Data-hall technicians link switches, servers and patch panels with two-fibre cords. Cords that leave the trays get stepped on and pinched, and a damaged link is hard to trace. They need an armoured duplex patch cord, OM4 multimode with LC plugs at both ends, that handles like an ordinary one. One hand must plug and release it in a crowded panel. Sites differ in which fibre sends, so the two plugs of an end must be able to change places on site, without tools.

The cord stays indoors, plugged in for years. We sell 50,000 a year and aim at a factory cost of 14 US dollars. We are a cable-assembly firm with presswork, moulding, turning, wire forming and fibre polishing. Suppliers offer extrusion, ceramics, die casting, plating, adhesives and cable.

| Need | Target or limit |
|---|---|
| Reach between ports | 13 m or more |
| Mass | 250 g at most |
| Cable thickness | 3.5 mm at most |
| Shoe heel on the cable | 800 N, no lasting loss |
| Pull on one latched plug | 40 N |
| Thumb force to free a pair | 10 N at most |
| Plug standing out of the port | 35 mm at most |
| Neighbouring pairs | 14 mm centres |
| Height over the fibre axis | 9 mm at most |
| Fixed fibre bends | radius 25 mm or more |
| Loss per connection | 0.3 dB at most |
| Air | 0 to 60 °C, room humidity |
| Plastics | UL 94 V-0 |

The port is fixed by IEC 61754-20:

| Interface | mm |
|---|---|
| Plug pitch | 6.25 |
| Plug body | 4.42 to 4.52 square, 12.1 enters |
| Nose to latch catch | 8.5 to 8.7 |
| Catch | 4.3 wide, top 5.05 over the axis, sinks 0.8 to release |
| Ferrule | 1.2463 to 1.2495 across |
| Ferrule tip before the catch | 10.4 free, 9.9 mated, pressed with 5 to 6 N |

# The design

## What loads the cord

The worst pull is a snag on one leg, so one latch must hold all 40 N. None of it may reach the glass. The ferrule must give way by 0.5 mm as it mates, under 5 to 6 N, and stay free to align itself. The thumb has to open two latches at once.

## One trunk, split near the ends

| Choice | Taken | Weighed against it |
|---|---|---|
| Route | one 3.0 mm trunk holding both fibres, split into two legs at each end | two armoured cords side by side: twice the tray space, and a second spiral and jacket for 15 m |
| Armour | steel spiral under the jacket | outer steel hose, 3.5 mm, 0.3 mm strip: π × 3.2 × 0.3 × 7.85 = 24 g/m, or 355 g in 15 m, over the mass limit by itself |
| Pairing | two single plugs in a snap-on clip | one double plug body: the plugs cannot change places |
| Split | two like shells, filled with epoxy | moulding straight onto the cord: hot plastic under pressure on bare fibres |

The trunk is 15 m long, which leaves slack over the 13 m reach. The legs are about 175 mm.

## A ferrule that floats, then seats

The zirconia ferrule is pressed into a brass barrel. At rest a spring holds the barrel's 45° cone in the housing, which sets the tip 10.4 mm before the catch. Once mated, the cone is off its seat. The barrel then has 0.125 mm of room all round at its front and 0.075 mm at its flange, and the port's sleeve does the centring. The flange is a hexagon, which keeps the barrel from turning. It stops on the rear cap after 1.2 mm, 0.7 mm beyond the mated position.

The spring has 0.35 mm wire, a 1.95 mm mean diameter and 11 active coils. Its rate is 69,000 × 0.35⁴ / (8 × 1.95³ × 11) = 1.59 N/mm. Compressed from 9.9 to 6.5 mm, it presses with 5.4 N.

## A latch in damp polyamide

PEI would hold size and stiffness better. It needs a much hotter melt and mould to fill socket walls that thin to 0.41 mm. V-0 polyamide 6 flows easily, and the clip and breakout shells can use it too. So far the cost aim decides for polyamide, and the latch is shaped to bend in it.

The blade is 0.72 mm thick at its root and bends over about 4 mm. Pressed through 12.5° (0.218 rad), it strains by 0.36 × 0.218 / 4 = 2 %. The ears then sink about 1.0 mm, and a heel under the lever lands on the housing before the blade is bent further.

Polyamide swells by an estimated 0.8 % at most in room air. The 4.47 mm body becomes 4.51 mm and the 8.6 mm catch distance 8.67 mm, both inside the port's limits, but with only 0.01 and 0.03 mm left for moulding, so the mould must aim lower.

## Closing the plug without glue

The rear cap snaps into the housing with a barb on each side. Glue could creep to the sliding barrel. A 2 mm slit under the lever lets the socket's side walls open over the barbs. A tongue on the cap fills the slit, and the clip then holds the walls' rear ends to 0.05 mm a side. The cap can go in 0.15 mm too far, so the barbs drop into their windows, and the spring pushes it back onto them.

## Keeping the pull off the glass

The pull runs through latch, housing, barbs, rear cap, crimp post and sleeve into the leg's aramid yarn, then through the epoxy into the trunk's yarn. The barbs bear on 1.06 mm²: 40 / 1.06 = 38 MPa, near the damp housing's yield of about 45 MPa, so their hold at 60 °C must be worked out. Between yarn and cap, the post is weakest at the groove in its shank, 2.1 mm outside and 1.3 mm inside: 40 / 2.14 = 19 MPa. The leg's stretch is still to be calculated: it can pull the glass against the ferrule's spring and, past the barrel's spare 0.7 mm, against the rear cap.

## One thumb for two latches

A 9 mm wide trigger arches forward from the clip and covers 2 mm of both levers' horns. Pressing two separate latches in a full panel would take two fingertips. The trigger's top is 7.85 mm over the axis. Pressed, it stays just behind the port.

## The breakout's length comes from the fibre

Each fibre shifts 1.8 mm sideways between leg and trunk. As an S of 30 mm radius this takes 2 × 30 × sin 14.07° = 14.6 mm. With the trunk's jacket held as well, the shell comes to 20 mm.

## Materials and processes

At 200,000 of each plug piece a year, moulds and automatic lathes pay.

| Piece | Material | Process and what it asks |
|---|---|---|
| Housing | polyamide 6 V-0 | moulded, parted along the latch's middle; two slides core the bores, which have draft except at the short barrel seat |
| Rear cap | PBT, 30 % glass, V-0 | moulded over the post; barbs lie along the mould's pull |
| Barrel | brass C360 | turned from hexagon bar, rear funnel cut in a second spindle; ferrule seat reamed |
| Guide tube | PTFE | extruded, cut |
| Spring | stainless 304 | coiled |
| Crimp post | brass C360 | turned and knurled; one through bore |
| Crimp sleeve | brass C260 | cut from drawn tube; ductile for the crimp |
| Boot | TPE V-0 | moulded on one core pin, which draws out at the wide end |
| Duplex clip | polyamide 6 V-0 | moulded, pulled along the plugs |
| Breakout shell | polyamide 6 V-0 | two-plate mould; windows replace slides |

Ferrules, epoxy, trunk and leg tube are bought, the epoxy and the cable jackets as V-0 grades. The trunk and legs are only cut and stripped.

## Order of assembly

1. Strip the trunk and feed each fibre into a leg. Thread on boot, sleeve, cap with post, and spring.
2. Press the ferrule into the barrel and push on the guide tube. Bond the fibre and cure it in the oven.
3. Snap the housing onto the cap. Crimp the sleeve and push the boot home.
4. Polish and inspect the tips, then snap on the clips.
5. Close the breakouts last, clamp their seams shut and fill them, and unclamp them once the epoxy has set. Until they are closed the legs slide on their fibres, so closing a plug traps no slack.
6. Measure the loss.

## Check against the brief

The model that follows doesn't have the stronger latch blade asked for below, which must be worked out before release.

| Target | Verdict |
|---|---|
| Reach 13 m | met, 15 m |
| Mass 250 g | to be tested; estimate 190 g |
| Cable 3.5 mm | met, 3.0 mm on trunk and legs |
| Heel, 800 N | to be tested |
| Pull 40 N | missed by calculation, as the latch would yield; to be tested once its blade is reworked |
| Thumb 10 N | to be tested on the reworked blade; estimate 6 to 7 N with the present one |
| 35 mm out of the port | met, 43.3 − 12.1 = 31.2 mm |
| 14 mm centres | met, clip 12.1 mm wide |
| One hand, crowded panel | to be tested; neighbouring triggers are 14 − 9 = 5 mm apart |
| Height 9 mm | met, 7.85 mm |
| Bends 25 mm | met, 30 mm |
| Loss 0.3 dB | to be tested |
| Air | to be tested |
| Plugged in for years | not shown; the spring keeps 119 × 5.4 / 40 = 16 MPa on the present blade, so the new one must be designed for creep |
| V-0 | met by specification: polyamide and PBT must be rated V-0 at their thinnest wall, 0.41 mm; common TPE would miss it, so the boot's grade must be rated V-0 at the tail's wall, (4 − 2.9) / 2 = 0.55 mm; cable jacket and epoxy are ordered V-0 too. The boot's bending is to be tested, as that grade may be stiffer |
| Port sizes | met at nominal; not shown with swelling and moulding tolerance together |
| Ferrule force 5 to 6 N | met at nominal, 5.4 N mated; 0.01 mm more wire makes it 5.4 × (0.36 / 0.35)⁴ = 6.0 N, so the spring needs tolerances that keep it in |
| Plugs change places, no tool | to be tested; a plug should leave the clip at about 10 N |
| 14 dollars | not costed; cable, bought pieces, tools and labour must be priced before release; one shell tool for both halves, the shared polyamide and moulds with few slides serve it |

The latch is the weakest link. The ears take the pull about 1.7 mm above the blade's middle, which adds bending. Were the ears free to rise, 40 N would bend the 3.3 × 0.72 mm root to 40 × 1.7 × 6 / (3.3 × 0.72²) = 238 MPa, far over the polyamide's yield. The port's roof has to hold them down, and the test must show that it does. Even then about half the bending stays in the blade, 238 / 2 = 119 MPa, against a yield of some 80 MPa when dry and only about 45 MPa in room air and less at 60 °C, which is the one to design for. The blade's height, section and plastic must be worked out anew, with its middle nearer the ears; a stiffer blade costs thumb force, and PEI a hotter mould. Damp polyamide is also softer and springs back more weakly. Snapping in the cap strains the window edges once by an estimated 4 %, which the chosen grade must be shown to bear. The breakout's hooks have 0.1 mm of play, so the seam is clamped shut while the epoxy sets. Nothing seals against water.

design.py (build123d, millimetres) builds the pieces and their assembly, and ends with product, the parts list, where each made piece names the folder of its shop programs. Its other words: bodies: what moves as one, the first standing still; joins: how the copies of a body hold; joints: a tree, each at 0 in the pose drawn; stops: copies that meet at the end of a range; followers: pushed along until they touch; springs: their two ends; cables: drawn only; order: each copy with the way it comes from, and how far; show: about six seconds of the product at work; set: formed after fitting; in_place: wound, tied or threaded where it sits; limbs: a latch, tab or flap that bends as part of its piece; yearly: how many are made in a year; spec: the ratings, loads, sizes and flows of such a product; tools: tool points with their payload.

FILE: design.py
from math import acos, cos, degrees, radians, sin, tan

from build123d import *


cable_d = 3
armour_d, leg_armour_d, buffer_d, glass_d, bend_r = 1.9, 1.2, 0.6, 0.125, 30
draft, play, end_play = 0.6, 0.05, 0.15

# Plug face to IEC 61754-20 (LC duplex). X runs back from the nose, the latch points up.
pitch = 6.25
frame, frame_r, nose_chamfer = 4.47, 0.4, 0.25
recess_d, recess_depth = 3.1, 3.4
catch_x, tip_to_catch = 8.6, 10.4
root_x, root_top, root_w = 1.15, 3.4, 3.3
ear_w, ear_top, ear_h, ramp_x, ramp_z, ramp_len = 4.3, 5.05, 0.7, 6.5, 3.95, 1.4
lever_w, lever_slope = 2.3, 14
ferrule_d, ferrule_len, ferrule_out, tip_d, tip_angle, fibre_bore = 1.249, 6.5, 4.95, 0.75, 30, 0.127
tip_x = catch_x - tip_to_catch

# Housing
flex_x, latch_gap, gap_end, knee_x, bow_r = 3, 0.45, 0.6, 3.6, 15
horn_x, horn_top, horn_r = 12.4, 7, 0.3
window_x, window_len, window_h, window_r = 8.2, 1.8, 2.5, 0.2
housing_len, lever_end, heel_x, heel_r = 16.4, 15.2, 13.2, 0.55  # under the clip and its trigger
seat_d, seat_x, key_af, slit_x, slit_w = 2.15, 3.85, 2.85, 4.2, 2
stroke, latch_x, latch_swing = 1.2, 4.2, 12.5

barrel_x = tip_x + ferrule_out
barrel_d, flange_af, flange_end, barrel_end = 1.9, 2.7, 6, 9.6
ferrule_seat_d, ferrule_chamfer, buffer_bore, funnel_d = 1.23, 0.1, 0.7, 1.15
stem_d, tail_d, tail_end_d, tail_lead = 1.5, 1.35, 1.25, 0.4
guide_d, guide_bore, guide_x, guide_len = 1.5, 1.3, 7.2, 6.3
spring_d, spring_wire, spring_coils, spring_free, spring_len = 2.3, 0.35, 11, 9.9, 7
corner_d = flange_af / cos(radians(30))
cone_x = seat_x - (seat_d - barrel_d) / 2

# Rear cap
cap_end = 18.9
spigot, spigot_r, pocket_d, throat_d = 3.4, 0.4, 2.45, 1.7
barb, barb_h, barb_land, barb_relief, barb_relief_h = 0.38, 2.1, 0.3, 0.19, 1.6
neck_h, neck_chamfer, catch_angle, collar_t = 3.8, 0.7, 30, 0.9
spigot_x, neck_x, collar_x = flange_end + stroke, housing_len + end_play, cap_end - collar_t

# Crimp post and crimp sleeve. X runs back from the rear cap's end.
shank_len, shank_d, post_d, post_bore, post_chamfer = 3.7, 2.5, 3, 1.3, 0.15
lip_len, stop_d, stop_t, yarn_len, support_d, support_len = 0.8, 3.8, 0.5, 4, 2, 4
anchor_x, yarn_xs, groove_w, groove_depth = -1.6, (2, 3.6), 0.8, 0.2
sleeve_d, sleeve_wall, yarn_af, jacket_af, jacket_bore = 4, 0.3, 3.5, 3.3, 2.75
sleeve_x = lip_len + stop_t
jacket_x, post_end = sleeve_x + yarn_len, sleeve_x + yarn_len + support_len

# Boot
boot_len, boot_d, boot_mid_x, boot_mid_d, boot_tail_d, boot_r = 24.4, 5.3, 8, 5, 4, 0.4
slot_x, slot_pitch, slot_w, slot_count, slot_bridge = 15.4, 1.3, 0.5, 6, 1.2
lead_d, lip_d, grip_d, hug_d = 3.9, 3.05, 3.3, 2.9

# Duplex clip and trigger
clip_x, clip_end, clip_wall = 13.75, 18.8, 0.65
clip_lip, notch_w, notch_end, trigger_gap, trigger_swing = 0.5, 2.6, 15.7, 0.1, 23.1
trigger_w, trigger_t, trigger_r, trigger_tip, tip_r = 9, 0.45, 3.2, 13.2, 0.5
rib_count, rib_pitch, rib_h = 3, 0.8, 0.1
pocket = frame + 2 * play
clip_top, trigger_x, trigger_z = pocket / 2 + clip_wall, clip_end - trigger_t / 2, horn_top + trigger_gap + trigger_t / 2

# Breakout. X runs from the trunk to the legs, the seam lies on Z = 0.
shell_len, shell_h, shell_draft, shell_r = 20, 3.5, 1, 0.4
narrow_w, wide_w, flare_from, flare_to, leg_pitch = 8, 12, 7.5, 12.5, 4.2
hook_xs, hook_window_len, hook_window_w, hook_rim = (2.7, 16.5), 2, 1, 0.5
shell_wall, room_r, hook_w, hook_t, hook_h, hook_barb = 1, 0.3, 1.6, 0.6, 2.3, 0.35
ledge_h, hook_catch_z = 1.1, 1.2  # the barbs pass the ledges before the seam shuts
dowel_x, dowel_y, dowel_d, dowel_h, dowel_chamfer, lug = 12.9, 4.4, 1.2, 2, 0.2, 2.4
saddles, saddle_t, bite_d, mouth_d, mouth_angle = ((4.9, 4), (11.8, 4.4)), 0.7, 2.7, 3.4, 30
trunk_end, armour_end, leg_in, leg_armour_in = 5.7, 7.8, 5.5, 10
hook_sites = [(x, width / 2 - hook_rim - hook_window_w) for x, width in zip(hook_xs, (narrow_w, wide_w))]


def pose(x, y, z, heading, dip, roll):
    return Pos(x, y, z) * Rot(Z=heading) * Rot(Y=dip) * Rot(X=roll)


pairs = [pose(-40.5, -131.5, 5.07, 14, -2, 42), pose(145.5, -25.5, 9.82, 208, 6, 188)]
breakouts = [pose(113, 24, 6.15, -90, 4, 15), pose(-66.5, -83, 6.6, -18, 0, -50)]
plugs = [pair * Pos(Y=side * pitch / 2) for pair in pairs for side in (-1, 1)]
rears = [plug * Pos(X=cap_end) for plug in plugs]
leg_ways = [((87, -53, 2), (55, -91, 2)), ((95, -46, 1.5), (60, -90, 4)),
            ((21, -94, 7), (66, -81, 9)), ((29, -91, 1.5), (64, -80, 6.5))]

coil_step = 60
coil = [
    ((108, 4.5), (114, 2), (115, 2), (100, 2), (84, 6.5), (85, 2.5)),
    ((110, 1.5), (119, 2.5), (118, 1.5), (105, 2.5), (91, 2), (77, 2)),
    ((83, 4), (81, 6), (82, 6.5), (84, 6.5), (68, 3), (63, 1.5)),
    ((74, 3), (83, 2), (92, 2), (90, 2), (76, 4.5), (83, 5)),
    ((98, 2), (108, 2.5), (112, 4), (104, 6), (94, 5), (92, 7.5)),
    ((104, 6), (98, 5), (99, 2), (97, 2), (77, 1.5), (73, 2.5)),
    ((83, 8), (75, 4.5), (86, 4), (88, 11.5), (70, 6.5), (70, 3.5)),
    ((78, 2), (88, 1.5), (95, 2), (94, 2.5), (77, 9), (83, 8.5)),
    ((94, 4), (99, 2), (109, 2), (100, 5.5), (90, 5.5), (92, 3)),
    ((110, 8.5), (118, 10), (110, 6.5), (91, 5), (74, 7.5), (79, 4.5)),
    ((86, 2), (84, 7), (84, 10), (82, 10), (68, 9), (77, 9)),
    ((86, 9), (88, 7), (90, 4.5), (87, 3), (72, 2.5), (75, 6)),
    ((88, 4.5), (94, 3.5), (95, 14.5), (93, 16), (94, 14.5), (95, 17)),
    ((104, 11), (103, 6), (100, 5.5), (96, 10), (87, 8.5), (88, 3.5)),
    ((101, 13), (116, 7.5), (102, 12), (83, 13), (72, 11), (80, 8)),
    ((90, 7.5), (91, 6), (93, 5), (89, 8), (80, 11), (87, 8)),
    ((95, 12.5), (98, 8.5), (97, 6.5), (92, 8.5), (84, 11), (88, 12)),
    ((107, 8.5), (108, 8.5), (118, 19.5), (107, 20), (90, 17), (90, 15.5)),
    ((84, 13.5), (89, 11.5), (101, 15), (93, 19.5), (75, 14.5), (73, 11.5)),
    ((78, 11), (86, 10), (91, 8.5), (92, 12), (82, 14), (88, 18.5)),
    ((95, 16.5), (102, 14.5), (106, 14), (103, 11.5), (89, 11.5), (93, 14)),
    ((87, 16), (86, 18), (102, 18.5), (100, 22), (78, 16), (84, 11.5)),
    ((91, 11), (93, 14.5), (86, 15.5), (80, 15.5), (72, 17), (82, 15)),
    ((88, 19.5), (100, 17), (112, 21), (92, 26.5), (73, 20.5), (80, 20)),
    ((86, 24.5), (106, 20.5), (124, 14), (108, 14), (92, 8), (92, 11)),
    ((111, 12.5), (112, 14.5), (108, 16.5), (102, 18.5), (84, 23), (86, 21.5)),
    ((91, 17), (87, 14), (96, 10)),
]


def taper(length, angle=draft):
    return length * tan(radians(angle))


def turned(*steps):
    """A solid about X through the steps (x, diameter)."""
    with BuildPart(mode=Mode.PRIVATE) as solid:
        with BuildSketch():
            Polygon((steps[0][0], 0), (steps[-1][0], 0), *[(x, d / 2) for x, d in reversed(steps)], align=None)
        revolve(axis=Axis.X)
    return solid.part


def nose_bore():
    return turned((0, recess_d + taper(recess_depth)), (recess_depth, recess_d - taper(recess_depth)), (recess_depth, seat_d), (seat_x, seat_d))


def slit(start, width):
    with BuildSketch(mode=Mode.PRIVATE) as outline:
        with Locations((housing_len, 0)):
            SlotOverall(2 * (housing_len - start), width)
            Rectangle(housing_len, frame, align=(Align.MIN, Align.CENTER), mode=Mode.SUBTRACT)
    return outline.sketch


def rear_bore():
    """The barrel's cone seat, the hexagon that keys it, and the square socket for the rear cap"""
    key_x, socket_x = seat_x + (flange_af - seat_d) / 2, spigot_x - end_play
    with BuildPart(mode=Mode.PRIVATE) as bore:
        with BuildSketch(Plane.YZ.offset(key_x)):
            RegularPolygon(key_af / 2, 6, major_radius=False)
        extrude(amount=socket_x - key_x, taper=-draft)
        add(turned((seat_x, seat_d), (key_x, flange_af)))
        with BuildSketch(Plane.YZ.offset(socket_x)):
            RectangleRounded(spigot + play, spigot + play, spigot_r)
        extrude(amount=housing_len - socket_x, taper=-draft)
        # A slit under the lever lets the socket spread over the barbs; the cap's tongue fills it and the clip holds it shut
        with BuildSketch():
            add(slit(slit_x, slit_w))
        extrude(amount=frame / 2)
    return bore.part


def latch_profile():
    """Root, a long bowed blade that thickens toward the ears, and the lever, on whose horn the trigger bears."""
    top, horn_foot = frame / 2, (horn_x, ear_top + taper(horn_x - catch_x, lever_slope))
    with BuildSketch(mode=Mode.PRIVATE) as profile:
        with BuildLine():
            root = Polyline((flex_x, top), (root_x, top), (root_x, root_top), (knee_x, root_top))
            back = TangentArc(root @ 1, (ramp_x, ramp_z), tangent=(1, 0))
            EllipticalCenterArc((flex_x, top + latch_gap / 2), gap_end, latch_gap / 2, start_angle=90, arc_size=180)
            bow = JernArc((flex_x, top + latch_gap), (1, 0), bow_r, lever_slope)
            under = PolarLine(bow @ 1, lever_end - (bow @ 1).X, lever_slope, length_mode=LengthMode.HORIZONTAL)
            Polyline(back @ 1, (ramp_x + ramp_len, ear_top), (catch_x, ear_top), horn_foot, (horn_x, horn_top), (lever_end, horn_top), under @ 1)
        make_face()
        fillet(profile.vertices().group_by(Axis.X)[0].sort_by(Axis.Y)[-1], frame_r)
        fillet(profile.vertices().group_by(Axis.Y)[-1], horn_r)
        # The heel stops on the housing once the ears are clear of the port
        with Locations((heel_x, (under @ 1).Y - taper(lever_end - heel_x, lever_slope))):
            Circle(heel_r)
    return profile.sketch


def make_housing():
    with BuildPart() as housing:
        with BuildSketch(Plane.YZ):
            RectangleRounded(frame, frame, frame_r)
        extrude(amount=housing_len)
        chamfer(housing.faces().sort_by(Axis.X)[0].edges(), nose_chamfer)
        # The latch is wide up to the catch, and narrow behind it
        for end, width in ((catch_x, root_w), (housing_len, lever_w)):
            with BuildSketch(Plane.XZ):
                add(latch_profile())
                Rectangle(end, 2 * frame, align=Align.MIN, mode=Mode.INTERSECT)
            extrude(amount=width / 2, both=True)
        # Ears: a ramp leads into the port, the square back catches in it, the raised underside clears its rails
        with BuildSketch(Plane.XZ):
            Polygon((ramp_x, ramp_z), (catch_x, ear_top - ear_h), (catch_x, ear_top), (ramp_x + ramp_len, ear_top), align=None)
        extrude(amount=ear_w / 2, both=True)
        add([nose_bore(), rear_bore()], mode=Mode.SUBTRACT)
        # Windows for the rear cap's barbs
        with BuildSketch(Plane.XZ):
            with Locations((window_x + window_len / 2, 0)):
                RectangleRounded(window_len, window_h, window_r)
        extrude(amount=frame / 2, both=True, mode=Mode.SUBTRACT)
    return housing.part


def make_ferrule():
    end, lead = tip_x + ferrule_len, (ferrule_d - tip_d) / 2 / tan(radians(tip_angle))
    with BuildPart() as ferrule:
        add(turned((tip_x, tip_d), (tip_x + lead, ferrule_d), (end - ferrule_chamfer, ferrule_d), (end, ferrule_d - 2 * ferrule_chamfer)))
        add(turned((tip_x, fibre_bore), (end - buffer_bore, fibre_bore), (end, buffer_bore + ferrule_chamfer)), mode=Mode.SUBTRACT)
    return ferrule.part


def make_barrel():
    """Carries the ferrule: seat cone, hexagon flange, spring seat, and a tail for the guide tube that funnels the fibre in"""
    ferrule_end, clear_d = tip_x + ferrule_len, 2 * barrel_d
    with BuildPart() as barrel:
        with BuildSketch(Plane.YZ.offset(barrel_x)):
            RegularPolygon(flange_af / 2, 6, major_radius=False)
        extrude(amount=barrel_end - barrel_x)
        add(turned((barrel_x, barrel_d), (cone_x, barrel_d), (cone_x + (clear_d - barrel_d) / 2, clear_d), (flange_end, clear_d), (flange_end, stem_d),
                   (guide_x, stem_d), (guide_x, tail_d), (barrel_end - tail_lead, tail_d), (barrel_end, tail_end_d)), mode=Mode.INTERSECT)
        add(turned((barrel_x, ferrule_seat_d + 2 * ferrule_chamfer), (barrel_x + ferrule_chamfer, ferrule_seat_d), (ferrule_end, ferrule_seat_d),
                   (ferrule_end, buffer_bore), (barrel_end - (funnel_d - buffer_bore) / 2, buffer_bore), (barrel_end, funnel_d)), mode=Mode.SUBTRACT)
    return barrel.part


def make_guide_tube():
    """Leads the fibre into the barrel and keeps epoxy off the spring"""
    with BuildPart() as tube:
        with BuildSketch(Plane.YZ.offset(guide_x)):
            Circle(guide_d / 2)
            Circle(guide_bore / 2, mode=Mode.SUBTRACT)
        extrude(amount=guide_len)
    return tube.part


def make_spring():
    with BuildPart() as spring:
        with BuildSketch():
            Circle(spring_d / 2)
            Circle(spring_d / 2 - spring_wire, mode=Mode.SUBTRACT)
        extrude(amount=spring_len)
    return spring.part


def post_outside():
    def groove(x, d):
        return [(x, d), (x, d - 2 * groove_depth), (x + groove_w, d - 2 * groove_depth), (x + groove_w, d)]

    return turned((-shank_len, shank_d), *groove(anchor_x, shank_d), (0, shank_d), (0, post_d), (lip_len, post_d), (lip_len, stop_d),
                  (sleeve_x, stop_d), (sleeve_x, post_d), *[step for x in yarn_xs for step in groove(x, post_d)], (jacket_x, post_d),
                  (jacket_x, support_d), (post_end - post_chamfer, support_d), (post_end, support_d - 2 * post_chamfer))


def make_crimp_post():
    """A grooved and knurled shank anchors it in the rear cap; a flange stops the sleeve, two grooves hold the yarn,
    and a support tube slides between the leg's jacket and its armour"""
    with BuildPart() as post:
        add(post_outside())
        add(turned((-shank_len, post_bore), (post_end, post_bore)), mode=Mode.SUBTRACT)
    return post.part


def spring_pocket():
    floor = flange_end + spring_len
    return turned((spigot_x, pocket_d + 2 * taper(floor - spigot_x)), (floor, pocket_d), (floor, throat_d), (cap_end - shank_len, throat_d))


def make_rear_cap():
    """Its origin is on its rear face, with the post's."""
    barb_x, barb_end, crest, foot = window_x + end_play, window_x + window_len, spigot / 2 + barb, -barb_h / 2
    with BuildPart() as body:
        # Two barbs, relieved below, where the socket's walls spread least
        with BuildSketch(Plane.YZ.offset(barb_end)):
            Polygon((0, foot), (crest - barb_relief, foot), (crest, foot + barb_relief_h), (crest, -foot), (0, -foot), align=None)
        extrude(amount=-window_len)
        with BuildSketch():
            Polygon((barb_x, 0), (barb_end, 0), (barb_end, crest), (barb_end - barb_land, crest), (barb_x, spigot / 2), align=None)
        extrude(amount=barb_h, both=True, mode=Mode.INTERSECT)
        mirror(about=Plane.XZ)
        # The square spigot goes in a little further than it sits, so that the barbs snap
        with BuildSketch(Plane.YZ.offset(spigot_x)):
            RectangleRounded(spigot, spigot, spigot_r)
        extrude(amount=neck_x - spigot_x, taper=-draft)
        # The tongue lets it in one way up only, keeps dust out of the slit, and is the top flat of the barrel's hexagon
        with BuildSketch(Plane.XY.offset(key_af / 2)):
            add(slit(slit_x + end_play, slit_w - 2 * play))
        extrude(amount=(frame - key_af) / 2)
        # The clip keys into the neck: its lip rides over the upper chamfer and catches under the flatter lower one
        with BuildSketch(Plane.YZ.offset(neck_x)):
            side, top, run = frame / 2, neck_h / 2, neck_chamfer / tan(radians(catch_angle))
            Polygon((0, -top), (side - run, -top), (side, neck_chamfer - top), (side, top - neck_chamfer), (side - neck_chamfer, top), (0, top), align=None)
            mirror(about=Plane.YZ)
        extrude(amount=collar_x - neck_x)
        with BuildSketch(Plane.YZ.offset(collar_x)):
            RectangleRounded(frame, frame, frame_r)
        extrude(amount=collar_t)
        add(spring_pocket(), mode=Mode.SUBTRACT)
    with BuildPart() as cap:
        with Locations((-cap_end, 0, 0)):
            add(body.part)
        add(post_outside(), mode=Mode.SUBTRACT)
    return cap.part


def make_crimp_sleeve():
    """As crimped: one hexagon bites the yarn on the post, a smaller one the leg's jacket on the support tube"""
    with BuildPart() as sleeve:
        for start, end, across_flats, bore in ((sleeve_x, jacket_x, yarn_af, post_d), (jacket_x, post_end, jacket_af, jacket_bore)):
            with BuildSketch(Plane.YZ.offset(start)):
                RegularPolygon(across_flats / 2, 6, major_radius=False)
                Circle(sleeve_d / 2, mode=Mode.INTERSECT)
                Circle(bore / 2, mode=Mode.SUBTRACT)
            extrude(amount=end - start)
    return sleeve.part


def boot_bore():
    """As moulded: a cone leads it over the sleeve, its lip drops in before the post's flange, and its tail hugs the leg"""
    return turned((0, lead_d), ((lead_d - lip_d) / 2, lip_d), (lip_len, lip_d), (lip_len, grip_d), (post_end, grip_d),
                  (slot_x - slot_pitch, cable_d + taper(boot_len - slot_x)), (boot_len, hug_d))


def make_boot():
    with BuildPart() as boot:
        add(turned((0, boot_d), (boot_mid_x, boot_mid_d), (boot_len, boot_tail_d)))
        fillet(boot.faces().sort_by(Axis.X)[0].edges(), boot_r)
        add(boot_bore(), mode=Mode.SUBTRACT)
        # Pairs of slots, each a quarter turn from the last, let the tail bend
        for k in range(slot_count):
            with BuildSketch(Plane.YZ.offset(slot_x + k * slot_pitch)):
                Circle(boot_d / 2)
                Rectangle(boot_d, slot_bridge, rotation=90 * k, mode=Mode.SUBTRACT)
            extrude(amount=slot_w / 2, both=True, mode=Mode.SUBTRACT)
    return boot.part


def trigger_line():
    """The trigger's middle in side view: up from the back of the clip, then forward over both horns. Pressed, it stays behind the port."""
    with BuildLine(mode=Mode.PRIVATE) as line:
        FilletPolyline((trigger_x, clip_top - clip_wall / 2), (trigger_x, trigger_z), (trigger_tip, trigger_z), radius=trigger_r)
    return line.wire()


def clip_pockets(start):
    with BuildPart(mode=Mode.PRIVATE) as pockets:
        with BuildSketch(Plane.YZ.offset(start)):
            with Locations((0, -pocket / 2)), GridLocations(pitch, 0, 2, 1):
                RectangleRounded(pocket, 2 * pocket, frame_r)
        extrude(amount=clip_end - start)
    return pockets.part


def make_clip():
    side, foot, hang = (pitch + pocket) / 2, -neck_h / 2, (Align.CENTER, Align.MAX)
    with BuildPart() as clip:
        with BuildSketch(Plane.YZ.offset(clip_end)) as yoke:
            with Locations((0, clip_top)):
                Rectangle(2 * (side + clip_wall), clip_top - foot, align=hang)
            fillet(yoke.vertices(), frame_r)
            Rectangle(pitch, pocket / 2, align=hang)
        extrude(amount=clip_x - clip_end, taper=draft)
        # Two pockets, open below, close round the housings' ends and the collars, and keep the plugs parallel
        add(clip_pockets(clip_x), mode=Mode.SUBTRACT)
        # The levers pass through notches in the roof as the clip goes on
        with BuildSketch():
            with Locations((notch_end, 0)), GridLocations(0, pitch, 1, 2):
                RectangleRounded(frame, notch_w, frame_r, align=(Align.MAX, Align.CENTER))
        extrude(amount=clip_top, mode=Mode.SUBTRACT)
        # In the necks, a rib under the roof takes push and pull, and a lip on each outer wall snaps under
        with BuildSketch(Plane.YZ.offset(housing_len + play)):
            Rectangle(2 * side, pocket / 2, align=(Align.CENTER, Align.MIN))
            with GridLocations(pitch, 0, 2, 1):
                RectangleRounded(pocket, neck_h + 2 * play, frame_r, mode=Mode.SUBTRACT)
            lip_top = foot + neck_chamfer - play
            Polygon((side, foot + play), (side, lip_top), (side - clip_lip, lip_top - taper(clip_lip, catch_angle)), (side - clip_lip, foot + play), align=None)
            mirror(about=Plane.YZ)
        extrude(amount=collar_x - housing_len - 2 * play)
        # Trigger, with stepped ribs for the thumb
        with BuildSketch(Plane.XZ) as trigger:
            trace(trigger_line().edges(), line_width=trigger_t)
            with Locations((trigger_tip, trigger_z)):
                for k in range(rib_count):
                    Rectangle((k + 1) * rib_pitch, trigger_t / 2 + (rib_count - k) * rib_h, align=Align.MIN)
            fillet(trigger.vertices().group_by(Axis.X)[0].sort_by(Axis.Y)[-1], tip_r)
        extrude(amount=trigger_w / 2, both=True)
    return clip.part


def shell_outline(inset=0):
    half = [(inset, narrow_w / 2 - inset), (flare_from, narrow_w / 2 - inset), (flare_to, wide_w / 2 - inset), (shell_len - inset, wide_w / 2 - inset)]
    with BuildSketch(mode=Mode.PRIVATE) as outline:
        Polygon(*[(x, -y) for x, y in half], *reversed(half), align=None)
    return outline.sketch


def shell_room():
    with BuildPart(mode=Mode.PRIVATE) as room:
        add(shell_outline(shell_wall))
        extrude(amount=shell_wall - shell_h, taper=shell_draft)
        fillet(room.edges().filter_by_position(Axis.Z, -shell_h, -play), room_r)
    return room.part


def fork(side):
    """A fibre's way from its leg's mouth back into the trunk's armour: an S of the least bend radius"""
    angle = side * degrees(acos(1 - (leg_pitch - buffer_d) / 4 / bend_r))
    with BuildLine(mode=Mode.PRIVATE) as line:
        inward = JernArc((shell_len, side * leg_pitch / 2), (-1, 0), bend_r, angle)
        JernArc(inward @ 1, inward % 1, bend_r, -angle)
    return line.wire()

def cable_ends(jacket_d):
    """Trunk and legs, stripped in steps: jacket, steel armour, fibre"""
    with BuildPart(mode=Mode.PRIVATE) as ends:
        add(turned((0, jacket_d), (trunk_end, jacket_d), (trunk_end, armour_d), (armour_end, armour_d)))
        for side in (-1, 1):
            line = fork(side)
            for d, length in ((jacket_d, leg_in), (leg_armour_d, leg_armour_in), (buffer_d, shell_len - armour_end + buffer_d)):
                with BuildSketch(Plane(line @ 0, z_dir=line % 0)):
                    Circle(d / 2)
                sweep(path=line.trim(0, length / line.length))
    return ends.part


def mouths():
    """Each flares outward, and bites its jacket with its inner edge."""
    trunk = turned((0, mouth_d), (shell_wall, mouth_d - 2 * taper(shell_wall, mouth_angle)))
    return [trunk, *[Pos(shell_len, side * leg_pitch / 2) * Rot(Z=180) * trunk for side in (-1, 1)]]

def make_breakout_shell():
    """One of two like halves: hooks and a dowel along one side, ledges and a hole for its twin's along the other."""
    floor, hang = shell_wall - shell_h, (Align.CENTER, Align.CENTER, Align.MAX)
    with BuildPart() as shell:
        add(shell_outline())
        extrude(amount=-shell_h, taper=shell_draft)
        fillet(shell.edges().filter_by_position(Axis.Z, -shell_h, -play), shell_r)
        add(shell_room(), mode=Mode.SUBTRACT)
        # One saddle bites the trunk's jacket, the other holds the legs' armour on its curve; the resin flows round them
        for x, width in saddles:
            with Locations((x, 0, 0)):
                Box(saddle_t, width, -floor, align=hang)
        add([cable_ends(bite_d), *mouths()], mode=Mode.SUBTRACT)
        # Dowel and hole
        with Locations((dowel_x, 0, 0)), GridLocations(0, 2 * dowel_y, 1, 2):
            Box(lug, lug, shell_h - shell_wall / 2, align=hang)
        with Locations((dowel_x, dowel_y, dowel_h)):
            Cylinder(dowel_d / 2, dowel_h, align=hang)
        chamfer(shell.faces().sort_by(Axis.Z)[-1].edges(), dowel_chamfer)
        with Locations((dowel_x, -dowel_y, 0)):
            Hole((dowel_d + play) / 2, -floor)
        for x, y in hook_sites:
            section, barb_y = Plane.YZ.offset(x), y + play + hook_barb
            # Windows: one under the hook's barb, one that ends at the ledge. The resin goes in by one, and the air out by the rest.
            with BuildSketch(section):
                with Locations((y, 0), (-y - hook_window_w, 0)):
                    Rectangle(hook_window_w, shell_h, align=(Align.MIN, Align.MAX))
            extrude(amount=hook_window_len / 2, both=True, mode=Mode.SUBTRACT)
            # Ledge and hook
            with BuildSketch(section):
                with Locations((-y - hook_window_w, 0)):
                    Rectangle(hook_window_w - play, ledge_h, align=(Align.MIN, Align.MAX))
            extrude(amount=hook_window_len / 2, both=True)
            with BuildSketch(section):
                Polygon((y - hook_t, floor), (y, floor), (y, hook_catch_z), (barb_y, hook_catch_z), (barb_y, hook_catch_z + hook_barb / 2),
                        (y - play, hook_h), (y - hook_t, hook_h), align=None)
            extrude(amount=hook_w / 2, both=True)
    return shell.part


def make_potting():
    """Epoxy fills the shut shells from end to end, round jackets, armour, yarn and fibres, and locks the hooks"""
    shell = make_breakout_shell()
    with BuildPart() as potting:
        add(shell_room())
        mirror(about=Plane.XY)
        add([shell, Rot(X=180) * shell, cable_ends(cable_d)], mode=Mode.SUBTRACT)
    return potting.solids().sort_by(SortBy.VOLUME)[-1]


if __name__ == "__main__":
    housing, ferrule, barrel, guide_tube, spring = make_housing(), make_ferrule(), make_barrel(), make_guide_tube(), make_spring()
    rear_cap, crimp_post, crimp_sleeve, boot, clip = make_rear_cap(), make_crimp_post(), make_crimp_sleeve(), make_boot(), make_clip()
    shell, potting = make_breakout_shell(), make_potting()
    assembly = Compound(children=[
        *[plug * housing for plug in plugs],  # Housing
        *[plug * ferrule for plug in plugs],  # Ferrule
        *[plug * barrel for plug in plugs],  # Barrel
        *[plug * guide_tube for plug in plugs],  # Guide tube
        *[plug * Pos(X=flange_end) * Rot(Y=90) * spring for plug in plugs],  # Spring
        *[rear * rear_cap for rear in rears],  # Rear cap
        *[rear * crimp_post for rear in rears],  # Crimp post
        *[rear * crimp_sleeve for rear in rears],  # Crimp sleeve
        *[rear * boot for rear in rears],  # Boot
        *[pair * clip for pair in pairs],  # Duplex clip
        *[breakout * Rot(X=turn) * shell for breakout in breakouts for turn in (0, 180)],  # Breakout shell
        *[breakout * potting for breakout in breakouts],  # Potting
    ])


def at(place, x, y=0, z=0):
    return (place * Pos(x, y, z)).position


def way(place, x=1, y=0, z=0):
    return at(place, x, y, z) - place.position


def along(place, x, sense=1, body="frame"):
    """A cable's station inside a breakout or a plug."""
    return [body, at(place, x), way(place, sense)]


def slack(start, points, end):
    """A free length of cable from one station through the points to another."""
    points = [start[1], *map(Vector, points), end[1]]
    return [start, *[["frame", here, (after - before).normalized()] for before, here, after in zip(points, points[1:], points[2:])], end]


aqua, beige = "#8fe3de plastic", "#cdc9a2 plastic"
each_plug, each_pair, each_breakout = list(enumerate(plugs, 1)), list(enumerate(pairs, 1)), list(enumerate(breakouts, 1))
coil_points = [(-r * cos(radians(k * coil_step)), r * sin(radians(k * coil_step)), z) for k, (r, z) in enumerate(sum(coil, ()))]

# Bought by the reel: a trunk of two OM4 fibres and four leg tubes, each with a stainless spiral, aramid and a V-0 jacket.
cables = [{"d": cable_d, "finish": aqua, "through": [
    along(breakouts[1], trunk_end, sense=-1), *slack(along(breakouts[1], 0, sense=-1), coil_points, along(breakouts[0], 0)), along(breakouts[0], trunk_end)]}]
# Each fibre runs unspliced from the trunk through a leg to its ferrule's tip; blue and orange change places between the ends
for (n, plug), rear, side, points, colour in zip(each_plug, rears, (-1, 1, -1, 1), leg_ways, ("blue", "orange", "orange", "blue")):
    line = breakouts[(n - 1) // 2] * fork(side)
    fibre_start, leg_start, mouth = (["frame", line @ t, -(line % t)] for t in (1, leg_in / line.length, 0))
    leg = slack(mouth, points, along(rear, boot_len, sense=-1))
    glass = [along(plug, x, sense=-1, body=f"ferrule {n}") for x in (tip_x + ferrule_len, tip_x)]
    cables += [{"d": cable_d, "finish": aqua, "through": [leg_start, *leg, along(rear, jacket_x, sense=-1)]},
               {"d": buffer_d, "finish": f"{colour} plastic", "through": [fibre_start, *leg, glass[0]]},
               {"d": glass_d, "finish": "clear", "through": glass}]

product = {
    "name": "Armoured duplex LC-LC OM4 patch cord",
    "yearly": 50000,
    "pieces": {
        "Housing": {"folder": "housing", "material": "PA6 V0", "finish": beige},
        "Rear cap": {"folder": "rear_cap", "material": "PBT-GF30 V0", "finish": beige},
        "Ferrule": {"bought": "LC zirconia ferrule 1.25 x 6.5, multimode", "material": "zirconia ceramic", "finish": "white ceramic", "grams": 0.05},
        "Barrel": {"folder": "barrel", "material": "brass C360", "finish": "brass"},
        "Guide tube": {"folder": "guide_tube", "material": "PTFE", "finish": "white plastic"},
        "Spring": {"folder": "spring", "material": "stainless steel 304", "finish": "stainless steel"},
        "Crimp post": {"folder": "crimp_post", "material": "brass C360", "finish": "brass"},
        "Crimp sleeve": {"folder": "crimp_sleeve", "material": "brass C260", "finish": "brass", "set": True},
        "Boot": {"folder": "boot", "material": "TPE V0", "finish": "white plastic"},
        "Duplex clip": {"folder": "clip", "material": "PA6 V0", "finish": beige},
        "Breakout shell": {"folder": "breakout_shell", "material": "PA6 V0", "finish": "black plastic"},
        "Potting": {"bought": "two-part epoxy potting resin, non-sag, UL 94 V-0", "material": "epoxy", "finish": "black plastic", "grams": 0.6},
    },
    "bodies": {"frame": ["Breakout shell-1"], **{f"ferrule {n}": [f"Ferrule-{n}", f"Barrel-{n}", f"Guide tube-{n}"] for n, _ in each_plug}},
    # Cables take no join: the glass is bonded in the ferrules, the legs are crimped in the sleeves, legs and trunk are potted
    "joins": [
        *[[f"{a}-{n}", f"{b}-{n}", how] for n, _ in each_plug for a, b, how in (
            ("Ferrule", "Barrel", "press"), ("Guide tube", "Barrel", "press"), ("Rear cap", "Crimp post", "overmould"),
            ("Housing", "Rear cap", "snap"), ("Crimp sleeve", "Crimp post", "crimp"), ("Boot", "Crimp sleeve", "press"))],
        *[[f"Duplex clip-{n}", f"Rear cap-{2 * n - k}", "snap"] for n, _ in each_pair for k in (1, 0)],
        *[[f"Potting-{n}", f"Breakout shell-{2 * n - k}", "glue"] for n, _ in each_breakout for k in (1, 0)],
        *[[f"Breakout shell-{2 * n}", f"Breakout shell-{2 * n - 1}", "snap"] for n, _ in each_breakout],
    ],
    "joints": [{"name": f"ferrule {n}", "type": "slide", "on": "frame", "moves": f"ferrule {n}", "at": at(plug, flange_end), "axis": way(plug), "range": [0, stroke]}
               for n, plug in each_plug],
    "stops": [{"joint": f"ferrule {n}", "at": end, "between": [f"Barrel-{n}", f"{stop}-{n}"]}
              for n, _ in each_plug for end, stop in ((0, "Housing"), (stroke, "Rear cap"))]
             + [{"joint": f"latch {n}", "at": latch_swing, "between": [f"latch {n}", f"Housing-{n}"]} for n, _ in each_plug],
    "springs": [{"copy": f"Spring-{n}", "from": ["frame", at(plug, flange_end + spring_len)], "to": [f"ferrule {n}", at(plug, flange_end)]}
                for n, plug in each_plug],
    "limbs": [
        *[{"name": f"latch {n}", "of": f"Housing-{n}", "box": [[latch_x, -frame / 2, frame / 2 + latch_gap / 2], [housing_len, frame / 2, 2 * frame]],
           "at": at(plug, latch_x, z=(root_top + frame / 2 + latch_gap) / 2), "axis": way(plug, 0, 1), "range": [0, latch_swing]} for n, plug in each_plug],
        *[{"name": f"trigger {n}", "of": f"Duplex clip-{n}", "box": [[catch_x, -pitch, trigger_z - trigger_r], [cap_end, pitch, 2 * frame]],
           "at": at(pair, trigger_x, z=trigger_z - trigger_r), "axis": way(pair, 0, -1), "range": [0, trigger_swing]} for n, pair in each_pair],
    ],
    "followers": [{"joint": f"latch {n}", "between": [f"latch {n}", f"trigger {(n + 1) // 2}"], "toward": -1} for n, _ in each_plug],
    "cables": cables,
    "order": [
        # The cap is moulded over its post, not slid on. Boot, sleeve, cap and spring are first threaded on the leg; the fibre is
        # bonded and oven-cured in the bare ferrule before the housing goes on, and its tip is polished before the clip
        *[step for n, plug in each_plug for step in (
            {"group": f"cap {n}", "steps": [{"put": [f"Crimp post-{n}"]}, {"put": [f"Rear cap-{n}"], "from": way(plug, -1), "travel": 10}]},
            {"put": [f"@cap {n}"], "from": way(plug, -1), "travel": 20},
            {"put": [f"Spring-{n}"], "from": way(plug, -1), "travel": 10},
            {"group": f"tip {n}", "steps": [{"put": [f"Barrel-{n}"]}, {"put": [f"Ferrule-{n}"], "from": way(plug, -1), "travel": 5},
                                            {"put": [f"Guide tube-{n}"], "from": way(plug), "travel": 5}]},
            {"put": [f"@tip {n}"], "from": way(plug, -1), "travel": 10},
            {"put": [f"Housing-{n}"], "from": way(plug, -1), "travel": 18},
            {"put": [f"Crimp sleeve-{n}"], "from": way(plug), "travel": 10},
            {"put": [f"Boot-{n}"], "from": way(plug), "travel": 12})],
        *[{"put": [f"Duplex clip-{n}"], "from": way(pair, 0, 0, 1), "travel": 10} for n, pair in each_pair],
        # The breakouts come last: until then the legs slide on their fibres, so closing a plug traps no slack in them
        *[step for n, breakout in each_breakout for step in (
            {"put": [f"Breakout shell-{2 * n - 1}"], "from": way(breakout, 0, 0, 1), "travel": 10},
            {"put": [f"Breakout shell-{2 * n}"], "from": way(breakout, 0, 0, 1), "travel": 10},
            {"put": [f"Potting-{n}"], "in_place": "poured"})],
    ],
    "show": [{"move": {f"ferrule {n}": stroke for n, _ in each_plug}, "seconds": 1.5},
             {"move": {f"trigger {n}": trigger_swing for n, _ in each_pair}, "seconds": 1.5},
             {"move": {f"ferrule {n}": 0 for n, _ in each_plug}, "seconds": 1.5},
             {"move": {f"trigger {n}": 0 for n, _ in each_pair}, "seconds": 1.5}],
    "spec": {"mates": [["Housing-1", "LC duplex plug"], ["Housing-3", "LC duplex plug"]],
             "swap": {"pull": way(pairs[1]), "grip": "Duplex clip-2", "release": "trigger 2", "tools": False},
             "loads": [{"on": "Crimp sleeve-3", "newtons": 40, "way": way(pairs[1])}]},
}
